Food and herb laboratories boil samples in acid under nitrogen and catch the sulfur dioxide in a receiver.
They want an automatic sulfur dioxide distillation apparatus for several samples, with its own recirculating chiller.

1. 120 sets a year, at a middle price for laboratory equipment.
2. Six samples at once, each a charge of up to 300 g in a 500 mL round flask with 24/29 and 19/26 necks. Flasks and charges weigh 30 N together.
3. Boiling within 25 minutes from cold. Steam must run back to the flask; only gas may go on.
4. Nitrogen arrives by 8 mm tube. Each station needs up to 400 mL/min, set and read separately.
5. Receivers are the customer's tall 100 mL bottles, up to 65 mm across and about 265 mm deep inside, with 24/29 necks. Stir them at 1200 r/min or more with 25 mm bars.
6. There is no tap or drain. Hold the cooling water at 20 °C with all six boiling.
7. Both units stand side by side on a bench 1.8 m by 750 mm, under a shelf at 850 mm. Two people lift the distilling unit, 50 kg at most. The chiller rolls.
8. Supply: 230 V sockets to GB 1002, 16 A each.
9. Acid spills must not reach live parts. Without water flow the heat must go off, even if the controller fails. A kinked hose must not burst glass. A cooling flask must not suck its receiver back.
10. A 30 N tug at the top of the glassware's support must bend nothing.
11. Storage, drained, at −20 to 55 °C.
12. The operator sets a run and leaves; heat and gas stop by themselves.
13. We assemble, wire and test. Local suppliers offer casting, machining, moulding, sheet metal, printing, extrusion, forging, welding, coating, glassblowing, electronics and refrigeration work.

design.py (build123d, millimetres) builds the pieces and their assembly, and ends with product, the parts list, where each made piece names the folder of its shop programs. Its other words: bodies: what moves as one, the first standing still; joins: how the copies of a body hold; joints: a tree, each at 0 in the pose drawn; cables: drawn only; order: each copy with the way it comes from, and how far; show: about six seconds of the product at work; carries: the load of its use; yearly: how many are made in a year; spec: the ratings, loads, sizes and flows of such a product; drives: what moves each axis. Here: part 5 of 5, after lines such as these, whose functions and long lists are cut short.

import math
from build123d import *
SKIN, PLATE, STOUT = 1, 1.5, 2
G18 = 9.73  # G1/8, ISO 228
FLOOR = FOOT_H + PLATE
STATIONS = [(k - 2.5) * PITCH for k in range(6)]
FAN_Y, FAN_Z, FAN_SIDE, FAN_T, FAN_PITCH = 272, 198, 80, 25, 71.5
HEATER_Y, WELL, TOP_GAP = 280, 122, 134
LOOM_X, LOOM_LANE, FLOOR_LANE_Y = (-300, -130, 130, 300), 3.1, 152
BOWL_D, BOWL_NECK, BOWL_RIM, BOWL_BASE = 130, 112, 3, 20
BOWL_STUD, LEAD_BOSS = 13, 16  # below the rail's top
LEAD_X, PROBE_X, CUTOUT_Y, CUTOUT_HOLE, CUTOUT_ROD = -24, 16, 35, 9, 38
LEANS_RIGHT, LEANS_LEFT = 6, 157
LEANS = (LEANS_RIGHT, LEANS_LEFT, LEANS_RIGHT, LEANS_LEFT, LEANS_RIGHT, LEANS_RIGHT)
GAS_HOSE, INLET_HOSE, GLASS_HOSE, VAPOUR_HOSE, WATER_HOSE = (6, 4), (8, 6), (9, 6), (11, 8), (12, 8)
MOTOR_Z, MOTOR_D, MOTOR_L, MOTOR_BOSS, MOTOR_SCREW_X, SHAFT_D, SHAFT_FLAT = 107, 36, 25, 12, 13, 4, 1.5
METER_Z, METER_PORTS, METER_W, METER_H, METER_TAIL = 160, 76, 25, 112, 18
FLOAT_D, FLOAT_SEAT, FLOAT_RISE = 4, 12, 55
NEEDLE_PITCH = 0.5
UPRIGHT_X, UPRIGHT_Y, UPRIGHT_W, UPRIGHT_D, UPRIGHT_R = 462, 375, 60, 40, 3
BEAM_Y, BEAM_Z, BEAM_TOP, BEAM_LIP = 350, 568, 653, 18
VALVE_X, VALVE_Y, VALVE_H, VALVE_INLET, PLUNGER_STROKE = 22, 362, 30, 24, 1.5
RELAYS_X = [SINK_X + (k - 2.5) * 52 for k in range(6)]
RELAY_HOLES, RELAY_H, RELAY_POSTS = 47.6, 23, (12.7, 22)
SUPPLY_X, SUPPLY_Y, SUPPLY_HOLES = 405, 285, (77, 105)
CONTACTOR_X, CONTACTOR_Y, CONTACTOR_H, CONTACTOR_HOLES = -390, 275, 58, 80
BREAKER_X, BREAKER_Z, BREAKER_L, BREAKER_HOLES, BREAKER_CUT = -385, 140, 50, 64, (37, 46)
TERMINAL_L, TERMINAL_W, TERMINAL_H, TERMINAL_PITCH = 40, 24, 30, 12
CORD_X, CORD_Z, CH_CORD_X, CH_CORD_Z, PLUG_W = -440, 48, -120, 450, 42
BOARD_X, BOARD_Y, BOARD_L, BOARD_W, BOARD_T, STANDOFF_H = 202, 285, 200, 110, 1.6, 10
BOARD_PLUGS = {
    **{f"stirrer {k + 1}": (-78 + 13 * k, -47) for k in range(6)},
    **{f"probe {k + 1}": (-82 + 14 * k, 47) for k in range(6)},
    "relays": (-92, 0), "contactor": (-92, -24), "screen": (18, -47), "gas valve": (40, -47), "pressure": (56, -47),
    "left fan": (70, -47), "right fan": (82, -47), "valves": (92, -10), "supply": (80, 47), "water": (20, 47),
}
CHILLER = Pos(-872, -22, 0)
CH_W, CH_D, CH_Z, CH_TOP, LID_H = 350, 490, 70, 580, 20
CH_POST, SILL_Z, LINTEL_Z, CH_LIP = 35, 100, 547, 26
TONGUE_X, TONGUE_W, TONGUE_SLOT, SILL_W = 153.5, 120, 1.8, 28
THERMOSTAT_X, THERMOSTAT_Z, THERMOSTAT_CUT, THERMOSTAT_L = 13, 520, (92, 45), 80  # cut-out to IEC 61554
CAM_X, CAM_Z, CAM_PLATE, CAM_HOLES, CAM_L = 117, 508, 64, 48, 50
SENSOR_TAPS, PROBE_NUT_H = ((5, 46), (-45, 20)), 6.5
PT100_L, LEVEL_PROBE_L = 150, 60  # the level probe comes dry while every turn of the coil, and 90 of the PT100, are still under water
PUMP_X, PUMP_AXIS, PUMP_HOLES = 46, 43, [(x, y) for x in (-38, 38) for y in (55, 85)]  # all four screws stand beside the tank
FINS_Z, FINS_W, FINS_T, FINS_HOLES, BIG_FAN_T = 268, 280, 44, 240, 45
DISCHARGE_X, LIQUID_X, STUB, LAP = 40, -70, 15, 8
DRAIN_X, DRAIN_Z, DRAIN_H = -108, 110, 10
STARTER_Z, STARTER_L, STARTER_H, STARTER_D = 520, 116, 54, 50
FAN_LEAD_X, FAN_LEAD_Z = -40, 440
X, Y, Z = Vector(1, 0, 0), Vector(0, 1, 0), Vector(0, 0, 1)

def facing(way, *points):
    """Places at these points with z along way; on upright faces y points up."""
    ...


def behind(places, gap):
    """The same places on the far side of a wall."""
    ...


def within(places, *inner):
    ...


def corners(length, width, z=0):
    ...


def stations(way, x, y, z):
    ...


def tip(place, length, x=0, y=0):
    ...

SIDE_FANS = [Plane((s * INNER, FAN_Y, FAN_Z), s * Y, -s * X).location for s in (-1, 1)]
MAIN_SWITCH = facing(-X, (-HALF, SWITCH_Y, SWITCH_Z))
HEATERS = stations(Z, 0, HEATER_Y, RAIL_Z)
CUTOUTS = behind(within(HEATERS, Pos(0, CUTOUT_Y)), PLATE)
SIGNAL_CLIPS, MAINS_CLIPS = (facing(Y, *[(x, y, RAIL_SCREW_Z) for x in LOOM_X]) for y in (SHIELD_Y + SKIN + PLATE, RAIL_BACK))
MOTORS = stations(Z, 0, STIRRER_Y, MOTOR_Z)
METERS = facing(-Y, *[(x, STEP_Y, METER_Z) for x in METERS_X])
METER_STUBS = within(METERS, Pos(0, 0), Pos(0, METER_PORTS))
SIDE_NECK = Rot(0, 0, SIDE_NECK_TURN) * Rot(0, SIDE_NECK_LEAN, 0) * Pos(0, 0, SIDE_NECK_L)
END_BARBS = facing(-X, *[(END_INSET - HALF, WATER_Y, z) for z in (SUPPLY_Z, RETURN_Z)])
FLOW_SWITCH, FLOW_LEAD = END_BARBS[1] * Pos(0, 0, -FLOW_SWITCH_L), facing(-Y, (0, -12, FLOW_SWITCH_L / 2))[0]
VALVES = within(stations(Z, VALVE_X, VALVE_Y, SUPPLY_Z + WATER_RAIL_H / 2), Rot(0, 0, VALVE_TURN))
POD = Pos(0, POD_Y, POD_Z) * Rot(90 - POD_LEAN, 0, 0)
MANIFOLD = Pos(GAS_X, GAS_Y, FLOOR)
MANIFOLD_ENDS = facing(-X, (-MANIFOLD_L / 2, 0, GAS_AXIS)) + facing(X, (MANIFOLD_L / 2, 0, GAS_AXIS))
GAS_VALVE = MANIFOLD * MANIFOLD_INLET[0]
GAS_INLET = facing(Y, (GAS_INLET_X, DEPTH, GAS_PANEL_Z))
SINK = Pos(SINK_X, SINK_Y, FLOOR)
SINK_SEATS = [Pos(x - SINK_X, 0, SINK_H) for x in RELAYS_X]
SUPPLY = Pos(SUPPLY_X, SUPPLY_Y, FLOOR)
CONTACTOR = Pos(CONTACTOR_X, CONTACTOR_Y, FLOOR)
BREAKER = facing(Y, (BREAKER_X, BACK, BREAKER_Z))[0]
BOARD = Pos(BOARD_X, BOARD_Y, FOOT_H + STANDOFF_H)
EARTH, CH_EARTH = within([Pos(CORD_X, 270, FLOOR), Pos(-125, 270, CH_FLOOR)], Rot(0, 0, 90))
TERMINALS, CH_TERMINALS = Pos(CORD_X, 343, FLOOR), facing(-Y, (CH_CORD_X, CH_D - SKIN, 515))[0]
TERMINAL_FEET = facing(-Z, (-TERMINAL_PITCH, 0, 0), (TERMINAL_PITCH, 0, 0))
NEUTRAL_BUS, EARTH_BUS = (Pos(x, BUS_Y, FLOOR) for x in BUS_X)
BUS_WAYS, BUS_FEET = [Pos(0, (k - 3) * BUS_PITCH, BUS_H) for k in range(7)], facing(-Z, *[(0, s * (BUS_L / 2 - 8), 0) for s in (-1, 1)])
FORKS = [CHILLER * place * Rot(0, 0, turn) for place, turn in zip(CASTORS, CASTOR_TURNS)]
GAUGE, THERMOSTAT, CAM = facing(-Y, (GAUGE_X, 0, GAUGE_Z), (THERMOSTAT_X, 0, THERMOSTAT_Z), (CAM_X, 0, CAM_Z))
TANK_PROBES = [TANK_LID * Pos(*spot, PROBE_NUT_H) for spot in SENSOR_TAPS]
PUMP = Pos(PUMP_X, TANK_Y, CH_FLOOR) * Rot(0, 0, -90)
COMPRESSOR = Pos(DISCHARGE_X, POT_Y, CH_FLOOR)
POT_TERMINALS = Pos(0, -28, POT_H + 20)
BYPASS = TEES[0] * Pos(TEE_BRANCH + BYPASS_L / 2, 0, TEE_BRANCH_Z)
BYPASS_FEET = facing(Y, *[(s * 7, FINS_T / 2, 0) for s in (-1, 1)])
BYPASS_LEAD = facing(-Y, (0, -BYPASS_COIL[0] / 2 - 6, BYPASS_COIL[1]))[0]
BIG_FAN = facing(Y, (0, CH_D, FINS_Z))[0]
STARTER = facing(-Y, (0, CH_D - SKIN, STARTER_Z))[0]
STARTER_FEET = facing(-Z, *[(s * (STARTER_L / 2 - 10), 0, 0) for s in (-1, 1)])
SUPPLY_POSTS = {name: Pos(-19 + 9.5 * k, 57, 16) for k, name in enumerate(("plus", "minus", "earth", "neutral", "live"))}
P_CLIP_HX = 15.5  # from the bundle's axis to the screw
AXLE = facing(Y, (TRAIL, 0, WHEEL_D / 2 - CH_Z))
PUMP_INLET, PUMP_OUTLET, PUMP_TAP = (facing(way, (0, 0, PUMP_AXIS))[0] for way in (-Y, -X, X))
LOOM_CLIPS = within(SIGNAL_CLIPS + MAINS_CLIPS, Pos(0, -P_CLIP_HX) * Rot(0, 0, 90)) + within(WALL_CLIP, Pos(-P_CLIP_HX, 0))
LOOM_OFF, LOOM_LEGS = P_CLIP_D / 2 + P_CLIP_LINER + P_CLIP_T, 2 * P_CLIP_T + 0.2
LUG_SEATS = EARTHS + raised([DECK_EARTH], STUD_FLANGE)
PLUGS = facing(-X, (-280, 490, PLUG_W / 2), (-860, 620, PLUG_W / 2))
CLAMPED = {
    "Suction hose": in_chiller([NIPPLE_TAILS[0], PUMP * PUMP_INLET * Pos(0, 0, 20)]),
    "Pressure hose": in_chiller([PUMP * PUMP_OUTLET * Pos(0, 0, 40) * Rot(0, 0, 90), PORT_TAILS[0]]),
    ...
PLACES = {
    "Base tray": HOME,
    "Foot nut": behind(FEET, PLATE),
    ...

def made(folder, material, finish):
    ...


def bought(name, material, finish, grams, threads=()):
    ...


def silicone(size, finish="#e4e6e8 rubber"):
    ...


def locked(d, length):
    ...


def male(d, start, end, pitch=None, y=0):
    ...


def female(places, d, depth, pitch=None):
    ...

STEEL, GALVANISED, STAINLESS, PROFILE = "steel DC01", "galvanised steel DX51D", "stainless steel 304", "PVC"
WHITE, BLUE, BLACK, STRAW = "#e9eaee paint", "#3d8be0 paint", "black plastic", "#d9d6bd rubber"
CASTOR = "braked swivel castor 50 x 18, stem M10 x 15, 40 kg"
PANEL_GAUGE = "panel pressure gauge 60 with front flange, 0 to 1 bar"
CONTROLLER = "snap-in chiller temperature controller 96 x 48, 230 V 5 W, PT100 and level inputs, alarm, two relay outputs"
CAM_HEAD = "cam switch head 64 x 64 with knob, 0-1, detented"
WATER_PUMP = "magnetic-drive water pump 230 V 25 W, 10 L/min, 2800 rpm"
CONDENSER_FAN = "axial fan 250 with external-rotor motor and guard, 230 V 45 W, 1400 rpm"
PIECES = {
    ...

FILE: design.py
    "Controller board": made("controller_board", "FR4", "green"),
    "Standoff": {"bought": "STANDOFF M3x10"},
    "Board screw": {"bought": "ISO7045 M3x6"},
    "Earth stud": {"bought": "STUD M4x12"},
    "Toothed washer": bought("toothed lock washer DIN 6797 A 4.3", "steel", "zinc steel", 0.1),
    "Ring terminal": bought("crimp earth lug for M4, 4 mm2", "copper", "tin", 1.5),
    "Earth nut": {"bought": "ISO4032 M4"},
    "Terminal block": bought("three-way mains terminal block 450 V 25 A", "PA6 V0", "grey plastic", 35, female(TERMINAL_FEET, 4, 9)),
    "Fused terminal block": bought("three-way mains terminal block 250 V with fuse T 6.3 A, 5 x 20, in the live way", "PA6 V0", "grey plastic", 38, female(TERMINAL_FEET, 4, 9)),
    "Terminal screw": {"bought": "ISO7045 M4x8"},
    "Neutral bar": bought("insulated seven-way neutral terminal block 450 V 63 A", "PA6 V0", "blue plastic", 35, female(BUS_FEET, 4, 9)),
    "Earth bar": bought("insulated seven-way earth terminal block 450 V 63 A", "PA6 V0", "green plastic", 35, female(BUS_FEET, 4, 9)),
    "Bar screw": {"bought": "ISO7045 M4x8"},
    "Cord gland": bought("nylon cord gland M16x1.5 with strain relief", "PA6", BLACK, 7, male(16, 0, -9, 1.5)),
    "Gland nut": bought("nylon gland locknut M16x1.5", "PA6", BLACK, 1.5, female([Pos(0, 0, 5)], 16, 5, 1.5)),
    "Mains plug": bought("moulded three-pin mains plug 250 V 16 A, earthed", "PVC", BLACK, 45),
    "Chiller base": made("chiller_base", STEEL, WHITE),
    "Chiller front": made("chiller_front", STEEL, WHITE),
    "Chiller back": made("chiller_back", STEEL, WHITE),
    "Chiller lintel": made("chiller_lintel", STEEL, WHITE),
    "Chiller side": made("chiller_side", STEEL, WHITE),
    "Vent filter": bought("air filter mat 355 x 316 x 3 with self-adhesive border", "foam", "black foam", 15),
    "Recessed grip": bought("snap-in recessed grip 43 x 29", "ABS", "#8794a8 plastic", 5),
    "Side nut": {"bought": "CLINCH M4"},
    "Side screw": locked(4, 6),
    "Chiller lid": made("chiller_lid", STEEL, WHITE),
    "Lid nut": {"bought": "CLINCH M4"},
    "Lid screw": locked(4, 6),
    "Castor head": bought(CASTOR, "steel", "zinc steel", 37, male(10, 0, 15, 1.5)),
    "Castor fork": bought(CASTOR, "steel", "black paint", 72),
    "Castor wheel": bought(CASTOR, "PA6", BLACK, 32),
    "Castor pad": made("castor_pad", "mild steel S235", "zinc steel"),
    "Castor nut": bought("all-metal lock nut ISO 7042 M10", "zinc steel", "zinc steel", 11, female([Pos(0, 0, 9)], 10, 9, 1.5)),
    "Gauge case": bought(PANEL_GAUGE, STAINLESS, "chrome", 150),
    "Gauge dial": bought(PANEL_GAUGE, "aluminium", "white paint", 8),
    "Gauge pointer": bought(PANEL_GAUGE, "aluminium", "black paint", 0.3),
    "Gauge window": bought(PANEL_GAUGE, "glass", "clear", 10),
    "Gauge nut": {"bought": "CLINCH M3"},
    "Gauge screw": {"bought": "ISO7045 M3x6"},
    "Thermostat": bought(CONTROLLER, "ABS V0", BLACK, 200),
    "Thermostat keys": bought(CONTROLLER, "ABS", "#4a55d8 plastic", 0.3),
    "Cam switch plate": bought(CAM_HEAD, "ABS", "grey plastic", 20),
    "Cam switch knob": bought(CAM_HEAD, "PA6", BLACK, 30),
    "Cam switch body": bought("cam switch contact block 230 V 32 A, three-pole, 0-1, finger-safe terminals", "PA6 V0", BLACK, 170, female(corners(CAM_HOLES, CAM_HOLES, -SKIN), 4, 10)),
    "Cam switch screw": {"bought": "ISO7045 M4x12"},
    "Tank stand": made("tank_stand", GALVANISED, "zinc steel"),
    "Stand nut": {"bought": "CLINCH M4"},
    "Stand screw": locked(4, 6),
    "Tank floor": made("tank_floor", STAINLESS, "stainless steel"),
    "Tank shell": made("tank_shell", STAINLESS, "stainless steel"),
    "Tank lid": made("tank_lid", STAINLESS, "stainless steel"),
    "Filler neck": made("filler_neck", STAINLESS, "stainless steel"),
    "Filler cap": made("filler_cap", "acetal (POM)", "white plastic"),
    "Cap O-ring": bought("O-ring 38 x 1.5, EPDM 50 Shore A", "rubber EPDM", "black rubber", 0.3),
    "Tank nipple": made("tank_nipple", STAINLESS, "stainless steel"),
    "Tank foam": bought("self-adhesive insulating foam wrap 10 mm", "foam", "black foam", 70),
    "Tank nut": {"bought": "CLINCH M4"},
    "Tank screw": locked(4, 6),
    "Probe nut": bought("stainless weld nut DIN 929 M8x1", STAINLESS, "stainless steel", 6, female([Pos(0, 0, PROBE_NUT_H)], 8, PROBE_NUT_H)),
    "Temperature probe": bought(f"PT100 temperature sensor 5 x {PT100_L}, M8x1", STAINLESS, "stainless steel", 30, male(8, 0, -8)),
    "Level probe": bought(f"conductive water level sensor 5 x {LEVEL_PROBE_L}, M8x1", STAINLESS, "stainless steel", 20, male(8, 0, -8)),
    "Pump": bought(WATER_PUMP, "PP-GF30", BLACK, 900),
    "Pump impeller": bought(WATER_PUMP, "PP", "white plastic", 60),
    "Pump nut": {"bought": "CLINCH M4"},
    "Pump screw": locked(4, 8),
    "Port elbow": bought("bulkhead elbow M16x1.5 with two tails for 8 mm hose", "PP", BLACK, 14, male(16, 0, -10, 1.5)),
    "Elbow nut": bought("bulkhead locknut M16x1.5", "PA6", BLACK, 1.5, female([Pos(0, 0, 5)], 16, 5, 1.5)),
    "Drain port": bought("bulkhead M16x1.5, G1/8 socket to a tail for 8 mm hose", "brass", "nickel", 45, male(16, 0, -10, 1.5) + female([Pos(0, 0, DRAIN_H)], G18, 9)),
    "Drain plug": bought("sealing plug G1/8 with hexagon socket", "brass", "brass", 8, male(G18, 0, -7)),
    "Level clip": bought("self-adhesive tube holder 12 mm", "PA6", "white plastic", 1.5),
    "Level tube": silicone(WATER_HOSE),
    "Suction hose": silicone(WATER_HOSE),
    "Pressure hose": silicone(WATER_HOSE),
    "Tank hose": silicone(WATER_HOSE),
    "Drain hose": silicone(WATER_HOSE),
    "Gauge tube": silicone(GAS_HOSE),
    "Hose clamp": bought("stainless ear hose clamp 11.5 to 14, band 5 x 0.6", STAINLESS, "stainless steel", 1.1),
    "Gauge clamp": bought("stainless ear hose clamp 5.8 to 7, band 5 x 0.6", STAINLESS, "stainless steel", 0.6),
    "Compressor": bought("hermetic rotary compressor R410A 7.5 cm3, 230 V 550 W, with accumulator, process stub, terminal cover and overload protector, on sleeved rubber mounts", "steel", "black paint", 8500),
    "Compressor nut": {"bought": "CLINCH M5"},
    "Compressor screw": locked(5, 25),
    "Service valve": bought("refrigerant access valve 1/4 SAE with core, cap and 6 mm brazing tail", "brass", "brass", 25),
    "Finned condenser": bought("finned-tube refrigerant condenser 280 x 280 x 44", "copper", "black paint", 1900, female(corners(FINS_HOLES, FINS_HOLES, -SKIN), 5, 12)),
    "Chiller fan": bought(CONDENSER_FAN, "steel", "black paint", 1100),
    "Chiller fan rotor": bought(CONDENSER_FAN, "steel", "black paint", 500),
    "Chiller fan screw": locked(5, 16),
    "Starter box": bought("enclosed compressor starter 230 V: compressor relay with 3 min restart delay, pump relay, bypass relay, run capacitor, earth bar and terminals", "PA6 V0", "grey plastic", 280, female(STARTER_FEET, 4, 9)),
    "Starter screw": locked(4, 8),
    "Evaporator coil": made("evaporator_coil", "copper", "copper"),
    "Suction line": made("suction_line", "copper", "copper"),
    "Suction foam": bought("self-adhesive slit insulating foam sleeve for 3/8 inch tube, closed-cell EPDM, wall 10 mm", "foam", "black foam", 13),
    "Accumulator foam": bought("self-adhesive insulating foam wrap 10 mm, closed-cell EPDM, for 125 C", "foam", "black foam", 18),
    "Discharge line": made("discharge_line", "copper", "copper"),
    "Drier": bought("copper filter drier 18 x 62 with 2.4 x 1.3 capillary", "copper", "copper", 75),
    "Bypass tee": bought("copper street tee 6 mm, for brazing", "copper", "copper", 10),
    "Bypass valve": bought("hot-gas solenoid valve for R410A, 45 bar, orifice 2 mm, 6 mm brazing ends, normally shut, coil 230 V 6 W", "brass", "brass", 210, female(BYPASS_FEET, 4, 9)),
    "Bypass screw": locked(4, 8),
    "Bypass line": made("bypass_line", "copper", "copper"),
}

# Bodies, joints and drives

def copies(name):
    return [f"{name}-{k + 1}" for k in range(len(PLACES[name]))]


BODIES, JOINTS, DRIVES = {"frame": []}, [], []


def axis(name, kind, place, members, on="frame", **more):
    BODIES[name] = members
    JOINTS.append({"name": name, "type": kind, "on": on, "moves": name, "at": place.position, "axis": place.z_axis.direction, **more})


def drive(joint, by, rated, peak, speed):
    DRIVES.append({"joint": joint, "by": by, "rated": rated, "peak": peak, "speed": speed})


RPM = 6  # degrees a second
SIX = range(1, 7)
for n in SIX:
    axis(f"stirrer {n}", "hinge", MOTORS[n - 1], [f"Stirrer rotor-{n}", f"Stirrer hub-{n}", f"Set screw-{n}", f"Magnet-{2 * n - 1}", f"Magnet-{2 * n}"])
    drive(f"stirrer {n}", [f"Stirrer motor-{n}", f"Stirrer rotor-{n}"], 0.02, 0.04, 1400 * RPM)
    axis(f"needle {n}", "screw", METERS[n - 1], [f"Flowmeter needle-{n}", f"Knob cap-{n}"], pitch=NEEDLE_PITCH, range=[0, 1440], holds_by=[f"Flowmeter body-{n}", f"Flowmeter needle-{n}"])
    axis(f"float {n}", "slide", Pos(tip(METERS[n - 1], METER_W / 2)), [f"Flowmeter float-{n}"], range=[0, FLOAT_RISE], holds_by="load")
    axis(f"suck-back {n}", "slide", VALVES[n - 1] * Pos(-5, 0), [f"Valve plunger-{n}"], range=[0, PLUNGER_STROKE])
    drive(f"suck-back {n}", [f"Suck-back valve-{n}", f"Valve plunger-{n}"], 4, 6, 30)
for n in (1, 2):
    axis(f"fan {n}", "hinge", SIDE_FANS[n - 1], [f"Fan rotor-{n}"])
    drive(f"fan {n}", [f"Fan frame-{n}", f"Fan rotor-{n}"], 0.004, 0.008, 3000 * RPM)
for n in (1, 2, 3, 4):
    axis(f"swivel {n}", "hinge", FORKS[n - 1], [f"Castor fork-{n}"])
    axis(f"wheel {n}", "hinge", FORKS[n - 1] * AXLE[0], [f"Castor wheel-{n}"], on=f"swivel {n}")
axis("main switch", "hinge", MAIN_SWITCH[0] * facing(-X, (0, 0, -1))[0], ["Switch rocker-1"], range=[0, 18], holds_by=["Main switch-1", "Switch rocker-1"])
axis("chiller switch", "hinge", behind([CHILLER * CAM], 0)[0], ["Cam switch knob-1"], range=[0, 60], holds_by=["Cam switch plate-1", "Cam switch knob-1"])
axis("pointer", "hinge", behind([CHILLER * GAUGE], 0)[0], ["Gauge pointer-1"], range=[0, 270], holds_by="load")
axis("pump", "hinge", CHILLER * PUMP * PUMP_INLET, ["Pump impeller-1"])
drive("pump", ["Pump-1", "Pump impeller-1"], 0.035, 0.06, 2800 * RPM)
axis("chiller fan", "hinge", CHILLER * BIG_FAN, ["Chiller fan rotor-1"])
drive("chiller fan", ["Chiller fan-1", "Chiller fan rotor-1"], 0.12, 0.2, 1400 * RPM)


# Joins

def join(how, first, *others):
    """Each copy of the first piece with its share of each other piece's copies; a list names the copies itself."""
    mine = copies(first) if isinstance(first, str) else first
    lists = [copies(other) if isinstance(other, str) else other for other in others]
    return [[copy, theirs[k * len(theirs) // len(mine)], how] for theirs in lists for k, copy in enumerate(mine)]

def leaning(turn, name):
    return [copy for copy, lean in zip(copies(name), LEANS) if lean == turn]


WALLS = 2 * ["Left wall-1"] + 2 * ["Right wall-1"]
FEEDS, RISERS = ([f"{kind} tube {letter}" for letter in "ABCDEF"] for kind in ("Feed", "Riser"))
CLINCHED = {
    "Foot nut": "Base tray", "Contactor nut": "Base tray", "Standoff": "Base tray", "Post nut": "Rail post", "Bracket nut": "Stirrer bracket",
    "Cut-out nut": "Heater rail", "Loom nut": "Heater rail", "Stay nut": ["Heater rail-1", "Rail stay-1"],
    "Base nut": 3 * ["Front shell-1"] + WALLS + 3 * ["Rear cover-1"], "Deck nut": WALLS[1:3], "Cover nut": WALLS + 3 * ["Top rail-1"],
    "Block nut": "Front shell", "Bracket stud": "Front shell", "Hatch nut": "Rear cover", "Beam nut": "Beam",
    "Earth stud": ["Base tray-1", "Chiller base-1", "Rear cover-1", "Top rail-1", "Heater rail-1"],
    "Compressor nut": "Chiller base", "Pump nut": "Chiller base", "Stand nut": "Chiller base",
    "Gauge nut": "Chiller front", "Lid nut": 2 * ["Chiller back-1"] + ["Chiller front-1"], "Side nut": "Chiller side",
    "Tank nut": "Tank stand",
}
JOINS = [
    # TIG welds: the cabinets' are ground flush and coated, the tank's passivated
    *join("weld", "Left wall", "Front shell", "Top rail"), *join("weld", "Right wall", "Front shell", "Top rail"),
    *join("weld", "Upright", "Foot plate", "Beam"), *join("weld", "Beam", "Port cap", "End cap"),
    *join("weld", "Chiller base", "Chiller front", "Chiller back"), *join("weld", "Chiller lintel", "Chiller front", "Chiller back"),
    *join("weld", "Tank shell", "Tank floor", "Tank lid"), *join("weld", "Filler neck", "Tank lid"), *join("weld", "Probe nut", "Tank lid"),
    *join("weld", "Tank nipple", 2 * ["Tank floor-1"] + 2 * ["Tank lid-1"] + ["Tank floor-1"]),
    # Stud welded by capacitor discharge
    *join("weld", "Deck stud", "Heater deck"),
    *join("solder", "Evaporator coil", "Tank lid", "Suction line"), *join("solder", "Compressor", "Suction line", "Discharge line", "Service valve"),
    *join("solder", "Finned condenser", "Drier"), *join("solder", "Bypass valve", "Bypass line"),
    *join("solder", ["Bypass tee-1"], "Finned condenser", "Discharge line", "Bypass valve"), *join("solder", ["Bypass tee-2"], "Evaporator coil", "Drier", "Bypass line"),
    *[one for name, sheets in CLINCHED.items() for one in join("press", name, sheets)],
    *join("snap", "Blanking plug", "Front shell"), *join("snap", "Grommet", ["Front shell-1", "Chiller back-1"]), *join("snap", "Main switch", "Left wall"),
    *join("snap", "Recessed grip", "Chiller side"), *join("snap", "Thermostat", "Chiller front"), *join("snap", "Duct grommet", "Beam"),
    *join("crimp", "Gauge window", "Gauge case"), *join("press", "Knob cap", "Flowmeter needle"),
    *join("glue", "Magnet", "Stirrer hub"), *join("glue", "Vent filter", "Chiller side"), *join("glue", "Tank foam", "Tank shell"), *join("glue", "Level clip", "Chiller front"),
    *join("glue", "Suction foam", "Suction line"), *join("glue", "Accumulator foam", "Compressor"),
    *join("glue", "Floor clip", "Base tray"), *join("glue", "Deck sealant", "Heater deck", ["Front shell-1", "Top rail-1"]),
    *join("press", "Septum", "Gas inlet"), *join("press", "Flask relief", "Gas inlet"), *join("press", "Cap O-ring", "Filler cap", "Filler neck"),
    *join("rests", "Flask", "Heater bowl"), *join("rests", "Condenser jacket", "Condenser cradle"), *join("rests", "Filler cap", "Filler neck"),
    *join("rests", "Flask adapter", "Flask"), *join("rests", "Gas inlet", "Flask"), *join("rests", "Stopper", "Condenser jacket"),
    *join("snap", "Adapter clip", "Flask", "Flask adapter"),
    *join("snap", "Joint clip", copies("Flask") + copies("Condenser jacket"), copies("Gas inlet") + copies("Stopper")),
    *join("press", "Vapour hose", "Flask adapter", "Condenser jacket"), *join("press", "Gas hose", "Gas barb", "Gas inlet"),
    *join("press", "Cold hose", copies("Water barb")[:6], "Condenser jacket"), *join("press", "Warm hose", copies("Water barb")[6:], "Condenser jacket"),
    *join("press", "Right delivery hose", leaning(LEANS_RIGHT, "Condenser jacket"), leaning(LEANS_RIGHT, "Delivery tube")),
    *join("press", "Left delivery hose", leaning(LEANS_LEFT, "Condenser jacket"), leaning(LEANS_LEFT, "Delivery tube")),
    *join("press", ["Supply hose-1", "Return hose-1"], "End barb", "Port elbow"), *join("press", "Drain hose", ["Tank nipple-5"], "Drain port"),
    *join("press", [f"{name}-1" for name in FEEDS], "Manifold barb", "Flowmeter body"), *join("press", [f"{name}-1" for name in RISERS], "Flowmeter body", "Valve swivel"),
    *join("press", "Suction hose", ["Tank nipple-1"], "Pump"), *join("press", "Level tube", ["Tank nipple-2"], ["Tank nipple-3"]),
    *join("press", "Pressure hose", "Pump", ["Port elbow-1"]), *join("press", "Tank hose", ["Port elbow-2"], ["Tank nipple-4"]), *join("press", "Gauge tube", "Pump", "Gauge case"),
    *join("crimp", "Hose clamp", [f"{name}-1" for name in CLAMPED]), *join("crimp", "Gauge clamp", "Gauge tube"),
    *join("press", "Spring clamp", 2 * copies("Cold hose") + 2 * copies("Warm hose")),
    *join("press", "Inlet tube", "Gas bulkhead", "Regulator"), *join("press", "Regulated tube", "Regulator", "Gas valve"),
]


# Order of assembly

def fit(*names, only=slice(None), way=None, travel=40, path=None):
    """Steps that put pieces in, each along its own z unless a way or path is given. A tuple of names is one unit."""
    steps = []
    for name in names:
        unit = name if isinstance(name, tuple) else (name,)
        by_way = {}
        for k, place in list(enumerate(PLACES[unit[0]]))[only]:
            by_way.setdefault(tuple(round(v, 6) for v in way or place.z_axis.direction), []).extend(f"{part}-{k + 1}" for part in unit)
        steps += [{"put": put, **({"path": path} if path else {"from": along, "travel": travel})} for along, put in by_way.items()]
    return steps


def from_inside(name, first, count, lift, out):
    """Copies at the left wall, then as many at the right one, which come round the wall's flanges."""
    return [step for k in (0, 1) for step in fit(name, only=slice(first + k * count, first + (k + 1) * count), path=[lift, (40 - 80 * k) * X, out])]


def group(name, steps, way=Z, travel=300, path=None):
    return [{"group": name, "steps": steps}, {"put": [f"@{name}"], **({"path": path} if path else {"from": way, "travel": travel})}]


def laid(*names, only=slice(None), how="threaded"):
    return [{"put": copies(name)[only], "in_place": how} for name in names]


def panel(name, steps, way):
    """A sheet piece that gets its clinched parts under the press, before it is welded or fitted."""
    return group(f"clinched {name.lower()}", [*fit(name), *steps], way, 60)


FIRST, SECOND, THIRD, FOURTH, FIFTH, SIXTH = (slice(k, k + 1) for k in range(6))
PAIRS = [(slice(k, k + 1), slice(2 * k, 2 * k + 2)) for k in range(6)]
EARTHING, LOOM_CLIP = ("Toothed washer", "Ring terminal", "Earth nut"), ("Loom clip band", "Loom clip liner")
POST_STEPS = [step for k, way in enumerate((X, -X)) for step in group(f"post {k + 1}", [
    *fit("Rail post", only=slice(k, k + 1)), *fit("Post nut", only=slice(4 * k, 4 * k + 2), path=[5 * Z, 40 * way]),
    *fit("Post nut", only=slice(4 * k + 2, 4 * k + 4), path=[-5 * Z, 40 * way])], travel=100)]
RAIL_STEPS = [
    *fit("Heater rail", "Cut-out nut"), *fit("Loom nut", path=[-5 * Y, -30 * Z]), *fit("Stay nut", only=slice(0, 2), path=[-5 * Y, -30 * Z]),
    *fit("Earth stud", only=FIFTH, path=[-14 * Y, -30 * Z]), *fit(*EARTHING, only=FIFTH),
    *fit("Heat shield", way=-Y),
    *fit(LOOM_CLIP, only=slice(0, 4), path=[10 * Y, -50 * Z]), *fit("Shield nut", path=[14 * X, -50 * Z]), *fit("Shield screw"),
    *fit(LOOM_CLIP, only=slice(4, 8)), *fit("Loom screw"),
    *panel("Rail stay", fit("Stay nut", only=slice(2, 4), travel=60), Y), *fit("Stay screw", only=slice(0, 2), travel=60),
]
BASE_STEPS = [
    *fit("Base tray", "Foot nut", "Contactor nut"), *fit("Standoff", way=-Z), *fit("Earth stud", only=FIRST, way=-Z), *fit(*EARTHING, "Terminal block", only=FIRST), *fit("Terminal screw", only=slice(0, 2)),
    *fit("Rubber foot", "Foot screw", "Floor clip", "Power supply", "Supply screw", "Contactor", "Contactor screw", "Controller board", "Board screw", "Heat sink"),
    *fit("Chassis screw", only=slice(4, 8)), *fit("Solid state relay", "Relay screw", "Neutral bar", "Earth bar", "Bar screw"),
    *group("gas train", fit("Gas manifold", "Manifold barb", "Relief valve", "Pressure switch", "Gas valve"), travel=100),
    *fit("Chassis screw", only=slice(8, 10)), *POST_STEPS, *fit("Chassis screw", only=slice(0, 4)), *group("heater carrier", RAIL_STEPS, travel=60), *fit("Rail screw"),
]
STIRRER_STEPS = [step for n, (one, two) in enumerate(PAIRS, 1) for step in [
    *group(f"stirrer unit {n}", [*fit("Stirrer bracket", only=one), *fit("Bracket nut", only=two), *fit(("Stirrer motor", "Stirrer rotor"), only=one, way=-Z),
                                 *fit("Motor screw", only=two), *fit("Stirrer hub", "Set screw", only=one), *fit("Magnet", only=two)], -Z, 120),
    *fit("Stud nut", only=two, travel=120), *fit("Receiver cup", only=one, travel=170), *fit("Cup screw", only=two)]]
FRAME_STEPS = [
    *fit("Beam"), *fit("Beam nut", only=slice(0, 8, 2), path=[-5 * Y, 30 * Z, 30 * Y]), *fit("Beam nut", only=slice(1, 8, 2), path=[-5 * Y, -30 * Z, 30 * Y]),
    *fit("Beam nut", only=slice(8, 26), path=[5 * Y, 30 * Z, 60 * Y]), *fit("Beam nut", only=slice(26, 32), path=[5 * Y, -30 * Z, 60 * Y]),
    *fit("Port cap", way=-X), *fit("End cap", way=X), *fit("Upright", "Foot plate", way=-Z), *fit("Duct grommet", path=[25 * Z, 60 * Y]),
    *group("return way", fit("Return rail", "Flow switch"), path=[4 * Y, -25 * Z, 60 * Y]), *fit("Return screw"), *fit("Supply rail", path=[4 * Y, 25 * Z, 60 * Y]),
    *fit("Supply rail screw", "Hose comb", "Comb screw", "Water barb", "Check valve", "Gas barb", "End barb"),
    *fit("Rail plug", only=FIRST, path=[12 * X, 25 * Z, 50 * Y]), *fit("Rail plug", only=SECOND, path=[12 * X, -25 * Z, 50 * Y]),
    *fit(("Suck-back valve", "Valve plunger", "Valve swivel"), path=[6 * Z, 60 * Y]), *fit("Station relief", path=[-7 * X, 60 * Y]),
    *fit("Condenser cradle", "Cradle screw", "Condenser clip", "Clip screw", way=-Y, travel=70),
]
WALL_STEPS = [step for k, (name, way) in enumerate((("Left wall", X), ("Right wall", -X))) for step in panel(name, [
    *fit("Base nut", only=slice(3 + 2 * k, 5 + 2 * k), path=[5 * Z, 40 * way]), *fit("Cover nut", only=PAIRS[k][1], path=[-5 * Y, 40 * way]),
    *fit("Deck nut", only=PAIRS[k][0])], -way)]
POD_STEPS = [*fit("Bezel"), *fit("Touchscreen", "Screen screw", "Pod", way=-POD.z_axis.direction), *fit("Bezel screw", travel=100)]
HOUSING_STEPS = [
    *fit("Front shell"), *fit("Bracket stud", way=Z), *fit("Base nut", only=slice(0, 3), path=[5 * Z, 30 * Y, -30 * Z]), *fit("Block nut", path=[-5 * Z, 40 * Y]), *WALL_STEPS,
    *panel("Top rail", [*fit("Cover nut", only=slice(4, 7), travel=60), *fit("Earth stud", only=FOURTH, way=Y)], Z),
    *fit(*EARTHING, only=FOURTH, path=[-14 * Y, -40 * Z, 60 * Y]), *fit("Blanking plug", ("Main switch", "Switch rocker")), *fit("Grommet", only=FIRST),
    *from_inside(("Fan frame", "Fan rotor"), 0, 1, -5 * Z, 180 * Y), *fit("Fan screw"),
    *fit(LOOM_CLIP, only=slice(8, 9), path=[-40 * X, 90 * Y]), *fit("Wall nut", path=[-14 * Y, -40 * X, 100 * Y]), *fit("Wall screw"),
    *fit(("Flowmeter body", "Flowmeter plug", "Flowmeter needle", "Knob cap", "Flowmeter float"), travel=200), *fit("Flowmeter nut"),
    *group("screen pod", POD_STEPS, -Y, 60), *fit("Pod screw"), *STIRRER_STEPS, *fit("Deck block", "Block screw"),
    *group("gantry", FRAME_STEPS, travel=40), *from_inside("Clamp bar", 0, 2, -36 * Z, 60 * Y), *from_inside("Frame screw", 0, 4, -40 * Z, 60 * Y),
]
TANK_STEPS = [
    *fit("Tank floor"), *fit("Tank nipple", only=slice(0, 2)), *fit("Tank nipple", only=FIFTH), *fit("Tank shell"),
    *group("tank head", [*fit("Tank lid", "Probe nut", "Filler neck"), *fit("Tank nipple", only=slice(2, 4)), *fit("Evaporator coil", way=-Z)], travel=220),
    *laid("Tank foam", how="wound"), *fit("Temperature probe", "Level probe", travel=350),
]
SIDE_LEAN = 4.5
SIDE_STEPS = [step for n, ((one, two), way) in enumerate(zip(PAIRS, (X, -X)), 1) for step in [  # lowered into the sill at a lean, then swung in
    {"group": f"side panel {n}", "steps": [*fit("Chiller side", only=one), *fit("Side nut", only=two, path=[-5 * Z, -40 * way]),
                                           *fit("Vent filter", only=one, way=-way), *fit("Recessed grip", only=two)]},
    {"put": [f"@side panel {n}"], "turn": {"at": tip(CHILLER, SILL_Z - PLATE / 2, way.X * TONGUE_X), "axis": Z.cross(way), "angle": SIDE_LEAN},
     "path": [32 * (Z + math.tan(math.radians(SIDE_LEAN)) * way), 60 * way]}]]
CHILLER_STEPS = [
    *fit("Chiller base", "Compressor nut", "Pump nut", "Stand nut"), *fit("Earth stud", only=SECOND, way=-Z),
    *panel("Chiller front", [*fit("Gauge nut"), *fit("Lid nut", only=THIRD, path=[5 * X, 40 * Y])], -Y),
    *panel("Chiller back", fit("Lid nut", only=slice(0, 2)), Y), *fit("Chiller lintel"), *fit(*EARTHING, only=SECOND, travel=520),
    *fit("Castor pad", only=slice(0, 4, 2), path=[40 * X, 520 * Z]), *fit("Castor pad", only=slice(1, 4, 2), path=[-40 * X, 520 * Z]),
    *fit(("Castor head", "Castor fork", "Castor wheel"), way=-Z), *fit("Castor nut", travel=520),
    *fit("Compressor", "Compressor screw", ("Pump", "Pump impeller"), "Pump screw", "Finned condenser", way=Z, travel=520), *fit(("Chiller fan", "Chiller fan rotor"), "Chiller fan screw"),
    *laid("Suction hose"), *laid("Hose clamp", only=SECOND),  # crimped on the pump from above, before the stand covers it
    *group("stand", fit("Tank stand", "Tank nut", travel=140), travel=520), *fit("Stand screw", travel=520),
    *group("tank", TANK_STEPS, travel=420), *fit("Tank screw", travel=420),
    *group("hot-gas valve", [*fit("Bypass tee", only=FIRST), *fit("Bypass valve", way=X)], travel=180), *fit("Bypass screw"), *fit("Bypass tee", only=SECOND, travel=180),
    *fit("Bypass line", path=[10 * X, -25 * Y, 200 * X]), *fit("Suction line", "Discharge line", "Drier", travel=340), *fit("Service valve", travel=110),
    *laid("Accumulator foam", "Suction foam", how="wound"),  # once the brazes have cooled and passed the leak test
    *fit("Level clip", path=[8 * Y, 400 * Z]), *fit(("Gauge case", "Gauge dial", "Gauge pointer", "Gauge window"), "Gauge screw", ("Thermostat", "Thermostat keys"), travel=100),
    *fit("Cam switch body", way=Z, travel=120), *fit(("Cam switch plate", "Cam switch knob"), "Cam switch screw", "Port elbow", "Drain port", "Drain plug"),
    *fit("Elbow nut", only=slice(0, 2)), *fit("Elbow nut", only=THIRD, path=[-70 * Y, 20 * Z, -120 * X]),
    *fit("Fused terminal block", "Starter box", way=Z, travel=100), *fit("Terminal screw", only=slice(2, 4)), *fit("Starter screw"),
    *fit("Cord gland", "Gland nut", "Grommet", only=SECOND), *laid("Pressure hose", "Tank hose", "Gauge tube", "Level tube", "Drain hose"),
    *laid("Hose clamp", only=FIRST), *laid("Hose clamp", only=slice(2, 10)), *laid("Gauge clamp"),  # those under the tank through the stand's open ends
    *SIDE_STEPS, *fit("Side screw", "Chiller lid", "Lid screw", travel=50), *group("cap", [*fit("Filler cap"), *fit("Cap O-ring", way=-Z)], travel=50),
]
CONDENSER_STEPS = [  # lowered with its ports in the clip's mouth, then turned home
    {"put": [f"Condenser jacket-{n}", f"Condenser coil-{n}"], "turn": {"at": place.position, "axis": Z, "angle": 75}, "from": Z, "travel": 220}
    for n, place in enumerate(PLACES["Condenser jacket"], 1)]
REAR_STEPS = [
    *fit("Rear cover", "Hatch nut"), *fit("Base nut", only=slice(7, 10), path=[5 * Z, -30 * Y]), *fit("Earth stud", only=THIRD, way=Y), *fit(*EARTHING, only=THIRD),
    *fit("Breaker", way=-Y, travel=70),
    *group("nitrogen inlet", [*fit("Regulator"), *fit("Inlet tube", "Gas bulkhead", way=-X)], -Y, 70),  # the short tube is pushed home straight, on the bench
    *fit("Breaker screw", "Bulkhead nut", "Regulator nut"), *fit("Cord gland", "Gland nut", only=FIRST),
]
OVER_DECK = [115 * Z, -400 * Y]
HEATER_STEPS = [  # after the tubes, which are pushed onto the flowmeters through the open top
    *fit("Heater can", "Insulation cup", path=OVER_DECK), *laid("Deck sealant", how="poured"),
    *group("earthed deck", [*fit("Heater deck", "Deck stud"), *fit(*EARTHING, only=SIXTH)], path=OVER_DECK), *fit("Deck screw"),
    *fit("Collar seal", "Bowl collar", "Rim gasket", "Heater bowl", path=OVER_DECK),
    *fit("Bowl spring", "Bowl nut", "Thermocouple", "Cut-out", path=[-85 * Z, 200 * Y]),  # the nuts are drawn up while the sealant is wet
]
ORDER = [
    *BASE_STEPS, *group("housing", HOUSING_STEPS), *fit("Base screw", only=slice(0, 7)),
    *laid(*FEEDS, *RISERS), *HEATER_STEPS, *fit("Beam cover", "Beam screw", way=Y, travel=100),
    *group("rear panel", REAR_STEPS, Y, 70), *fit("Cover screw"), *fit("Base screw", only=slice(7, 10)), *fit("Stay screw", only=slice(2, 4)),
    *laid("Regulated tube"), *fit("Service hatch", "Hatch screw", way=Y),
    *fit("Flask", path=[70 * Z, -400 * Y]), *fit("Flask adapter", path=[32 * Z, -400 * Y]), *fit("Gas inlet", travel=150), *fit("Septum", "Flask relief"),
    *CONDENSER_STEPS, *fit("Stopper"), *fit("Adapter clip", way=-Y),
    *fit("Joint clip", only=slice(0, 6), way=-Plane(SIDE_NECK).y_dir), *fit("Joint clip", only=slice(6, 12), way=-Y), *fit("Delivery tube", travel=140),
    *group("chiller", CHILLER_STEPS, -X, 60), *fit("Mains plug", way=Z),
    *laid("Vapour hose", "Cold hose", "Warm hose", "Gas hose", "Right delivery hose", "Left delivery hose", "Supply hose", "Return hose"),
    *laid("Hose clamp", only=slice(10, 14)), *laid("Spring clamp"),
]


# Wiring

def lead(d, colour, first, last, *via, frame=Pos(), sheath="plastic"):
    """A cable from one terminal to another, square out of each, with rounded corners."""
    radius = 3.4 * d
    points = [tip(first, 0), *[Vector(point) for point in via], tip(last, 0)]
    for end, k, at in ((first, 1, 1), (last, -2, -1)):
        if (points[k] - end.position).normalized().dot(end.z_axis.direction) < 0.999:
            rise = max((points[k] - end.position).dot(end.z_axis.direction), 2.2 * radius)
            points.insert(at, tip(end, rise))
    ways = [(b - a).normalized() for a, b in zip(points, points[1:])]
    marks = [(points[0], ways[0])]
    for point, a, b in zip(points[1:], ways, ways[1:]):
        cut = max(radius * math.tan(math.radians(a.get_angle(b)) / 2), 1)
        marks += [(point - a * cut, a), (point + b * cut, b)]
    marks.append((points[-1], ways[-1]))
    return [{"d": d, "finish": f"{colour} {sheath}", "through": [["frame", point + frame.position, way] for point, way in marks]}]


def pair(d, colours, firsts, lasts, *via, frame=Pos()):
    """Two cores side by side."""
    return [cable for k in (0, 1) for cable in lead(d, colours[k], firsts[k], lasts[k], *[Vector(point) + Vector(0, k * d, k * d) for point in via], frame=frame)]


def loom(clips, k, *xs):
    """Points along the kth of sixteen lanes through a row of P-clips."""
    middle = tip(clips[0], LOOM_OFF + LOOM_LANE * (k % 4 - 1.5), y=LOOM_LANE * (k // 4 - 1.5) - P_CLIP_HX)
    return [(x, middle.Y, middle.Z) for x in xs]


def plug(name, pin=0):
    return BOARD * Pos(*BOARD_PLUGS[name], BOARD_T + 7) * (Pos(0, pin) if abs(BOARD_PLUGS[name][0]) > 90 else Pos(pin, 0))


def plug_pair(name, k):
    """The two contacts of station k in a twelve-way plug."""
    return [plug(name, 2.5 * (2 * k + pin - 5.5)) for pin in (0, 1)]


def posts(place, apart, y, z):
    """Two terminals of a unit, on its top or, at a negative z, on its back."""
    return [place * Pos(s * apart / 2, y, z) * Rot(180 * (z < 0), 0, 0) for s in (-1, 1)]


MAINS, LOW, EARTH_CORE, SLEEVING = ("brown", "blue"), ("red", "black"), "green", "fibreglass braid"
BASE_LUG, CH_LUG, COVER_LUG, HOUSING_LUG, RAIL_LUG, DECK_LUG = within((EARTH, CH_EARTH, *LUG_SEATS[2:]), *facing(X, (16, 0, 3)))
CORD_ENTRY, EARTH_OUTLET = facing(Y, (0, TERMINAL_W / 2, CORD_Z - FLOOR)) + facing(-Y, (0, -TERMINAL_W / 2, 14))
MIDDLE_POST = Pos(0, 0, TERMINAL_H)
CONTACTOR_IN, CONTACTOR_COIL, CONTACTOR_OUT = (posts(CONTACTOR, 18, y, CONTACTOR_H) for y in (-25, 0, 25))
RELAY_CONTROL, RELAY_LOAD = ([posts(SINK * seat, 2 * RELAY_POSTS[0], s * RELAY_POSTS[1], RELAY_H) for seat in SINK_SEATS] for s in (-1, 1))
RAIL = {name: SUPPLY * post for name, post in SUPPLY_POSTS.items()}
NEUTRALS, EARTH_WAYS = within([NEUTRAL_BUS], *BUS_WAYS), within([EARTH_BUS], *BUS_WAYS)
STARTER_FEED, RUN_CALL, BYPASS_CALL = (posts(STARTER * Pos(x, 0), 6, 12, STARTER_D) for x in (45, 20, -5))
PUMP_OUT, COMPRESSOR_OUT, FAN_OUT, BYPASS_OUT = (STARTER * Pos(x, -14, STARTER_D) for x in (0, 20, FAN_LEAD_X, 48))
EARTH_LINK = [CH_TERMINALS * facing(X, (TERMINAL_L / 2, 0, 14))[0], STARTER * facing(-X, (1 - STARTER_L / 2, CH_TERMINALS.position.Z - STARTER_Z, 14))[0]]

# Apparatus, 230 V 16 A: plug, cord, leakage breaker, main switch; from there to the 24 V supply (0.5 A, fused inside) and the contactor.
#   Heaters, 6 x 2 A: contactor, solid state relay, cut-out, bowl, a way of the neutral bar, contactor; glass-sleeved cores.
#   A bowl gets 450 W only for the warm-up, which is timed by the sample's volume to end at 90 C. After it the relay's duty is 50% at most.
#   Earth: from the terminal block to the base and the earth bar; from that, a way each to housing, heater deck, heater rail, rear cover and supply.
#   Hatch and gantry are bonded by toothed washers and screws in bare threads.
# Apparatus, 24 V 4.5 A from the supply to the board's "supply" plug and its fuse; 2.4 A are drawn. Each load has the plug of its name:
#   stirrers 6 x 0.21 A (0.42 peak; switched supply, ground, speed pulse); suck-back valves 6 x 0.08 A, gas valve 0.17 A,
#   relay inputs 6 x 12 mA and contactor coil 0.08 A, each switched by its own clamped 0.47 A coil driver; fans 2 x 0.1 A, screen 0.17 A (supply and serial line),
#   thermocouples (converters U3 to U8), pressure switch (input). The screen's stop key and the timer drop the contactor, the stirrers' supply and all valves, as a reset does.
#   Flow switch ("water" plug, four cores): its contact feeds the contactor's coil, so under 1 L/min the heaters are dead whatever the program does.
#   The board reads that contact and the switch's NTC; without flow, or with the return water over 40 C, it stops the run and the timer and sounds the buzzer.
#   Loads have JST XH plugs (2.5 pitch) and sensors JST PH (2.0), so no sensor's lead fits a load's header.
# Chiller, 230 V 3 A: plug, cord, fuse T 6.3 A, cam switch; from there to the thermostat and the starter box, which feeds compressor, pump, fan and bypass valve.
#   The thermostat reads the PT100 and the level probe. One output runs pump, compressor and fan for as long as the probe is wet; dry, it stops them and sounds its alarm.
#   The other opens the hot-gas bypass 0.5 K under the set temperature and shuts it 0.5 K over. The compressor runs on, and after any stop waits 3 minutes.
#   Earth: from the terminal block to the cabinet's stud and the starter's earth bar; from that, by the third core of its cable, to each motor and the bypass valve.
CABLES = [
    *lead(8, "black", PLUGS[0], TERMINALS * CORD_ENTRY, (CORD_X, 490, PLUG_W / 2), (CORD_X, 445, CORD_Z)),
    *pair(3, MAINS, posts(TERMINALS, 2 * TERMINAL_PITCH, 0, TERMINAL_H), posts(BREAKER, 18, -30, -BREAKER_L), (-418, 316, 104)),
    *lead(3, EARTH_CORE, TERMINALS * EARTH_OUTLET, BASE_LUG, (CORD_X, 320, FLOOR + 14), (CORD_X, 298, FLOOR + 3)),
    *lead(3, EARTH_CORE, TERMINALS * MIDDLE_POST, EARTH_WAYS[6]),
    *lead(3, EARTH_CORE, EARTH_WAYS[5], COVER_LUG, (-462, 365, 100)),
    *lead(3, EARTH_CORE, EARTH_WAYS[2], RAIL_LUG, (-450, 310, 135)),
    *lead(3, EARTH_CORE, EARTH_WAYS[1], DECK_LUG, (DECK_LUG.position.X, 330, 100), tip(DECK_LUG, 24)),
    *lead(3, EARTH_CORE, EARTH_WAYS[4], HOUSING_LUG, (-428, 372, 110), (-428, 372, 225)),
    *lead(2.4, EARTH_CORE, EARTH_WAYS[3], RAIL["earth"], (-418, 358, 122), *loom(MAINS_CLIPS, 12, -418, SUPPLY_X - 25)),
    *pair(3, MAINS, posts(BREAKER, 18, 30, -BREAKER_L), posts(MAIN_SWITCH[0], 11, 5, -26), (-420, 285, 165), (-440, 240, 130)),
    *pair(3, MAINS, posts(MAIN_SWITCH[0], 11, -5, -26), CONTACTOR_IN, (-430, 222, 112)),
    *lead(2.4, "brown", CONTACTOR_IN[0], RAIL["live"], (-362, 335, 122), *loom(MAINS_CLIPS, 13, -362, SUPPLY_X - 15)),
    *lead(2.4, "blue", CONTACTOR_IN[1], RAIL["neutral"], (-358, 335, 122), *loom(MAINS_CLIPS, 14, -358, SUPPLY_X - 15)),
    *pair(2.4, LOW, [RAIL["plus"], RAIL["minus"]], [plug("supply", -2), plug("supply", 2)], (360, 354, 70), (305, 354, 70)),
    *pair(1.5, LOW, CONTACTOR_COIL, [plug("contactor", -1.2), plug("contactor", 1.2)], (-370, 235, 125), *loom(SIGNAL_CLIPS, 6, -370, 90)),
    *lead(4, "grey", POD * facing(-Z, (0, -30, -4))[0], plug("screen"), tip(POD, -26.8, y=-30), (0, 50, 55), (BOARD_X + 18, 145, 72)),
    *pair(1.5, LOW, [GAS_VALVE * place for place in facing(Y, (-4, 44, 24), (4, 44, 24))], [plug("gas valve", -1.2), plug("gas valve", 1.2)], (150, 226, 104)),
    *pair(1.5, LOW, posts(MANIFOLD * MANIFOLD_ENDS[1], 8, 0, 38), [plug("pressure", -1), plug("pressure", 1)], (BOARD_X + 56, 218, 62)),
    *lead(3, "grey", FLOW_SWITCH * FLOW_LEAD, plug("water"), (-425, 391, 604), (UPRIGHT_X + 18, 391, 604), (UPRIGHT_X + 18, 371, 584), (UPRIGHT_X - 7.5, 371, 584),
          (UPRIGHT_X - 7.5, 371, 262), *[(*list(tip(LOOM_CLIPS[8], LOOM_OFF, -5))[:2], z) for z in (228, 92)], (310, 364, 92)),
    *pair(1.5, LOW, facing(-Z, (-482, FAN_Y, FAN_Z - 40), (-480, FAN_Y, FAN_Z - 40)), [plug("left fan", -1.2), plug("left fan", 1.2)], (-420, 240, 142), *loom(SIGNAL_CLIPS, 7, -420, 255)),
    *pair(1.5, LOW, facing(-Z, (482, FAN_Y, FAN_Z - 40), (480, FAN_Y, FAN_Z - 40)), [plug("right fan", -1.2), plug("right fan", 1.2)], (312, 270, 130)),
    *lead(3, "brown", CONTACTOR_OUT[0], RELAY_LOAD[0][0], (-332, 294, 112)),
    *lead(3, "blue", CONTACTOR_OUT[1], NEUTRALS[6], tip(NEUTRALS[6], 58)),
    *lead(8, "black", CHILLER.inverse() * PLUGS[1], CH_TERMINALS * MIDDLE_POST, (CH_CORD_X, 642, PLUG_W / 2), (CH_CORD_X, 570, CH_CORD_Z), (CH_CORD_X, 395, CH_CORD_Z), frame=CHILLER),
    *pair(2.4, MAINS, within([CH_TERMINALS], *facing(Y, *[(s * TERMINAL_PITCH, TERMINAL_W / 2, 14) for s in (-1, 1)])), posts(CAM, 24, 15, -CAM_L), (-80, 430, 552), (CAM_X, 160, 552), (CAM_X, 90, 550), frame=CHILLER),
    *lead(2.4, EARTH_CORE, CH_TERMINALS * EARTH_OUTLET, CH_LUG, (-150, 450, 480), (-150, 400, 420), (-135, 320, 120), frame=CHILLER),
    *pair(2.4, MAINS, posts(CAM, 24, -15, -CAM_L), posts(THERMOSTAT * Pos(20, 0), 20, 12, -THERMOSTAT_L), (80, 104, 512), frame=CHILLER),
    *lead(2.4, EARTH_CORE, *EARTH_LINK, frame=CHILLER),
    *pair(2.4, MAINS, posts(CAM, 24, -15, -CAM_L), STARTER_FEED, (100, 120, 530), (70, 380, 530), frame=CHILLER),
    *pair(1.5, LOW, posts(THERMOSTAT * Pos(20, 0), 20, -12, -THERMOSTAT_L), RUN_CALL, (36, 100, 522), (36, 170, 530), (36, 400, 530), frame=CHILLER),
    *pair(1.5, LOW, posts(THERMOSTAT * Pos(-20, 0), 20, 12, -THERMOSTAT_L), BYPASS_CALL, (-36, 100, 532), (-36, 170, 532), (-25, 400, 532), frame=CHILLER),
    *lead(3, "white", TANK_PROBES[0] * Pos(0, 0, 18), posts(THERMOSTAT, 20, -12, -THERMOSTAT_L)[0], (-30, 160, THERMOSTAT_Z - 12), (-30, 118, THERMOSTAT_Z - 12), (THERMOSTAT_X - 10, 100, THERMOSTAT_Z - 12), frame=CHILLER),
    *lead(3, "white", TANK_PROBES[1] * Pos(0, 0, 18), posts(THERMOSTAT, 60, -12, -THERMOSTAT_L)[0], (-45, 120, THERMOSTAT_Z - 12), frame=CHILLER),
    *lead(6, "black", COMPRESSOR_OUT, COMPRESSOR * POT_TERMINALS, (20, 314, STARTER_Z - 14), (DISCHARGE_X, 314, 400), frame=CHILLER),
    *lead(5, "black", PUMP_OUT, PUMP * Pos(0, 77, PUMP_AXIS + 34), (0, 258, STARTER_Z - 14), (0, 258, 215), (112, 258, 215), frame=CHILLER),
    *lead(5, "black", BYPASS_OUT, BYPASS * BYPASS_LEAD, tip(BYPASS_OUT, 40), frame=CHILLER),
    *lead(5, "black", FAN_OUT, BIG_FAN * facing(Y, (0, FINS_W / 2 - 7, 30))[0], (FAN_LEAD_X, 395, FAN_LEAD_Z), (FAN_LEAD_X, CH_D + 30, FAN_LEAD_Z), frame=CHILLER),
]
for k, heater in enumerate(HEATERS):
    pins = [heater * place for place in facing(-Z, (LEAD_X, 3, -LEAD_BOSS), (LEAD_X, -3, -LEAD_BOSS))]
    tabs = posts(CUTOUTS[k], 21, 0, 12)
    stirrer, probe = plug(f"stirrer {k + 1}"), plug(f"probe {k + 1}")
    live = loom(MAINS_CLIPS, k, RELAY_LOAD[k][1].position.X, tabs[1].position.X) if abs(RELAYS_X[k] - STATIONS[k]) > 50 else [(RELAY_LOAD[k][1].position + tabs[1].position) / 2]
    neutral = loom(MAINS_CLIPS, 6 + k, STATIONS[k] + LEAD_X - 4, -345) if k else [(-402, 262, 170)]
    floor = [(x, FLOOR_LANE_Y + 4 * k, FLOOR + z) for x, z in ((STATIONS[k], 3.5), (stirrer.position.X + 12, 3.5), (stirrer.position.X + 12, 45))]
    CABLES += [
        *lead(2.4, "white", RELAY_LOAD[k][1], tabs[1], *live, sheath=SLEEVING),
        *lead(2.4, "white", tabs[0], pins[0], sheath=SLEEVING),
        *lead(2.4, "blue", pins[1], NEUTRALS[k], *neutral, sheath=SLEEVING),
        *lead(3, "green", PLACES["Thermocouple"][k] * Pos(0, 0, BOWL_BASE + 14), probe, *loom(SIGNAL_CLIPS, k, STATIONS[k] + PROBE_X, probe.position.X + 32),
              (probe.position.X + 22, HEATER_Y - 10, 150), sheath=SLEEVING),
        *pair(1.5, LOW, RELAY_CONTROL[k], plug_pair("relays", k), *loom(SIGNAL_CLIPS, 8 + k, RELAYS_X[k] + 8, 108), (108, 255, 150)),
        *lead(3.5, "grey", MOTORS[k] * facing(Y, (0, MOTOR_D / 2 + 4, 5 - MOTOR_L))[0], stirrer, *floor),
    ]
for k, coil in enumerate(stations(X, VALVE_X, VALVE_Y, 601)):  # up the right upright
    x, y, low = UPRIGHT_X + 3 - 3 * k, BEAM_Y + 4 + 3 * k, 100 + 3 * k
    held = tip(LOOM_CLIPS[8], LOOM_OFF + 2 * k - 5)
    along = [(x, y, 612), (x, y, 628), (STATIONS[k] + 150, y, 628), (STATIONS[k] + 100, VALVE_Y, 601)] if k < 5 else []
    CABLES += pair(1.2, LOW, plug_pair("valves", k), posts(coil, 2, 0, 9),
                   (310, 358, low), (held.X, held.Y, low), (held.X, held.Y, 228), (x, 367, 262), (x, 367, 580), *along)
for near, far in zip(RELAY_LOAD, RELAY_LOAD[1:]):
    CABLES += lead(3, "brown", near[0], far[0])


def each(kind, value):
    return {f"{kind} {n}": value for n in SIX}


def running(turns):
    return {"fan 1": 720 * turns, "fan 2": 720 * turns, "pump": 720 * turns, "chiller fan": 360 * turns}

product = {
    "name": "Six-station sulfur dioxide distillation apparatus with chiller",
    "yearly": 120,
    "pieces": PIECES,
    "bodies": BODIES,
    "joins": JOINS,
    "joints": JOINTS,
    "drives": DRIVES,
    "cables": CABLES,
    "order": ORDER,
    "carries": [{"on": copies("Heater bowl"), "newtons": 30}],
    "show": [
        {"move": {"main switch": 18, "chiller switch": 60}, "seconds": 0.7},
        {"move": {"pointer": 70, **running(1), **each("suck-back", PLUNGER_STROKE)}, "seconds": 1},
        {"move": {**each("needle", 900), **each("float", 35), **running(2.5)}, "seconds": 1.5},
        {"move": {**each("stirrer", 1800), **running(5)}, "seconds": 2.5, "steady": True},
        {"move": {**each("suck-back", 0), **each("float", 0), **running(6)}, "seconds": 0.8},
    ],
    "spec": {
        "grams": 60000,
        "volts": 230,
        "watts": 3390,
        "hot": {copy: 650 for copy in copies("Heater bowl")},
        "flows": [
            {"of": "nitrogen", "bar": 0.5, "in": tip(GAS_INLET[0], 10), "out": tip(METER_STUBS[0], -METER_TAIL - 1), "bore": 2},  # up to the metering gap
            {"of": "nitrogen", "bar": 0.02, "in": tip(METER_STUBS[1], -METER_TAIL - 1), "out": tip(PLACES["Delivery tube"][0], 10), "bore": 2},  # and on from it
            {"of": "water", "bar": 0.3, "in": tip(END_BARBS[0], 20), "out": tip(END_BARBS[1], 20), "bore": 3},
        ],
    },
}
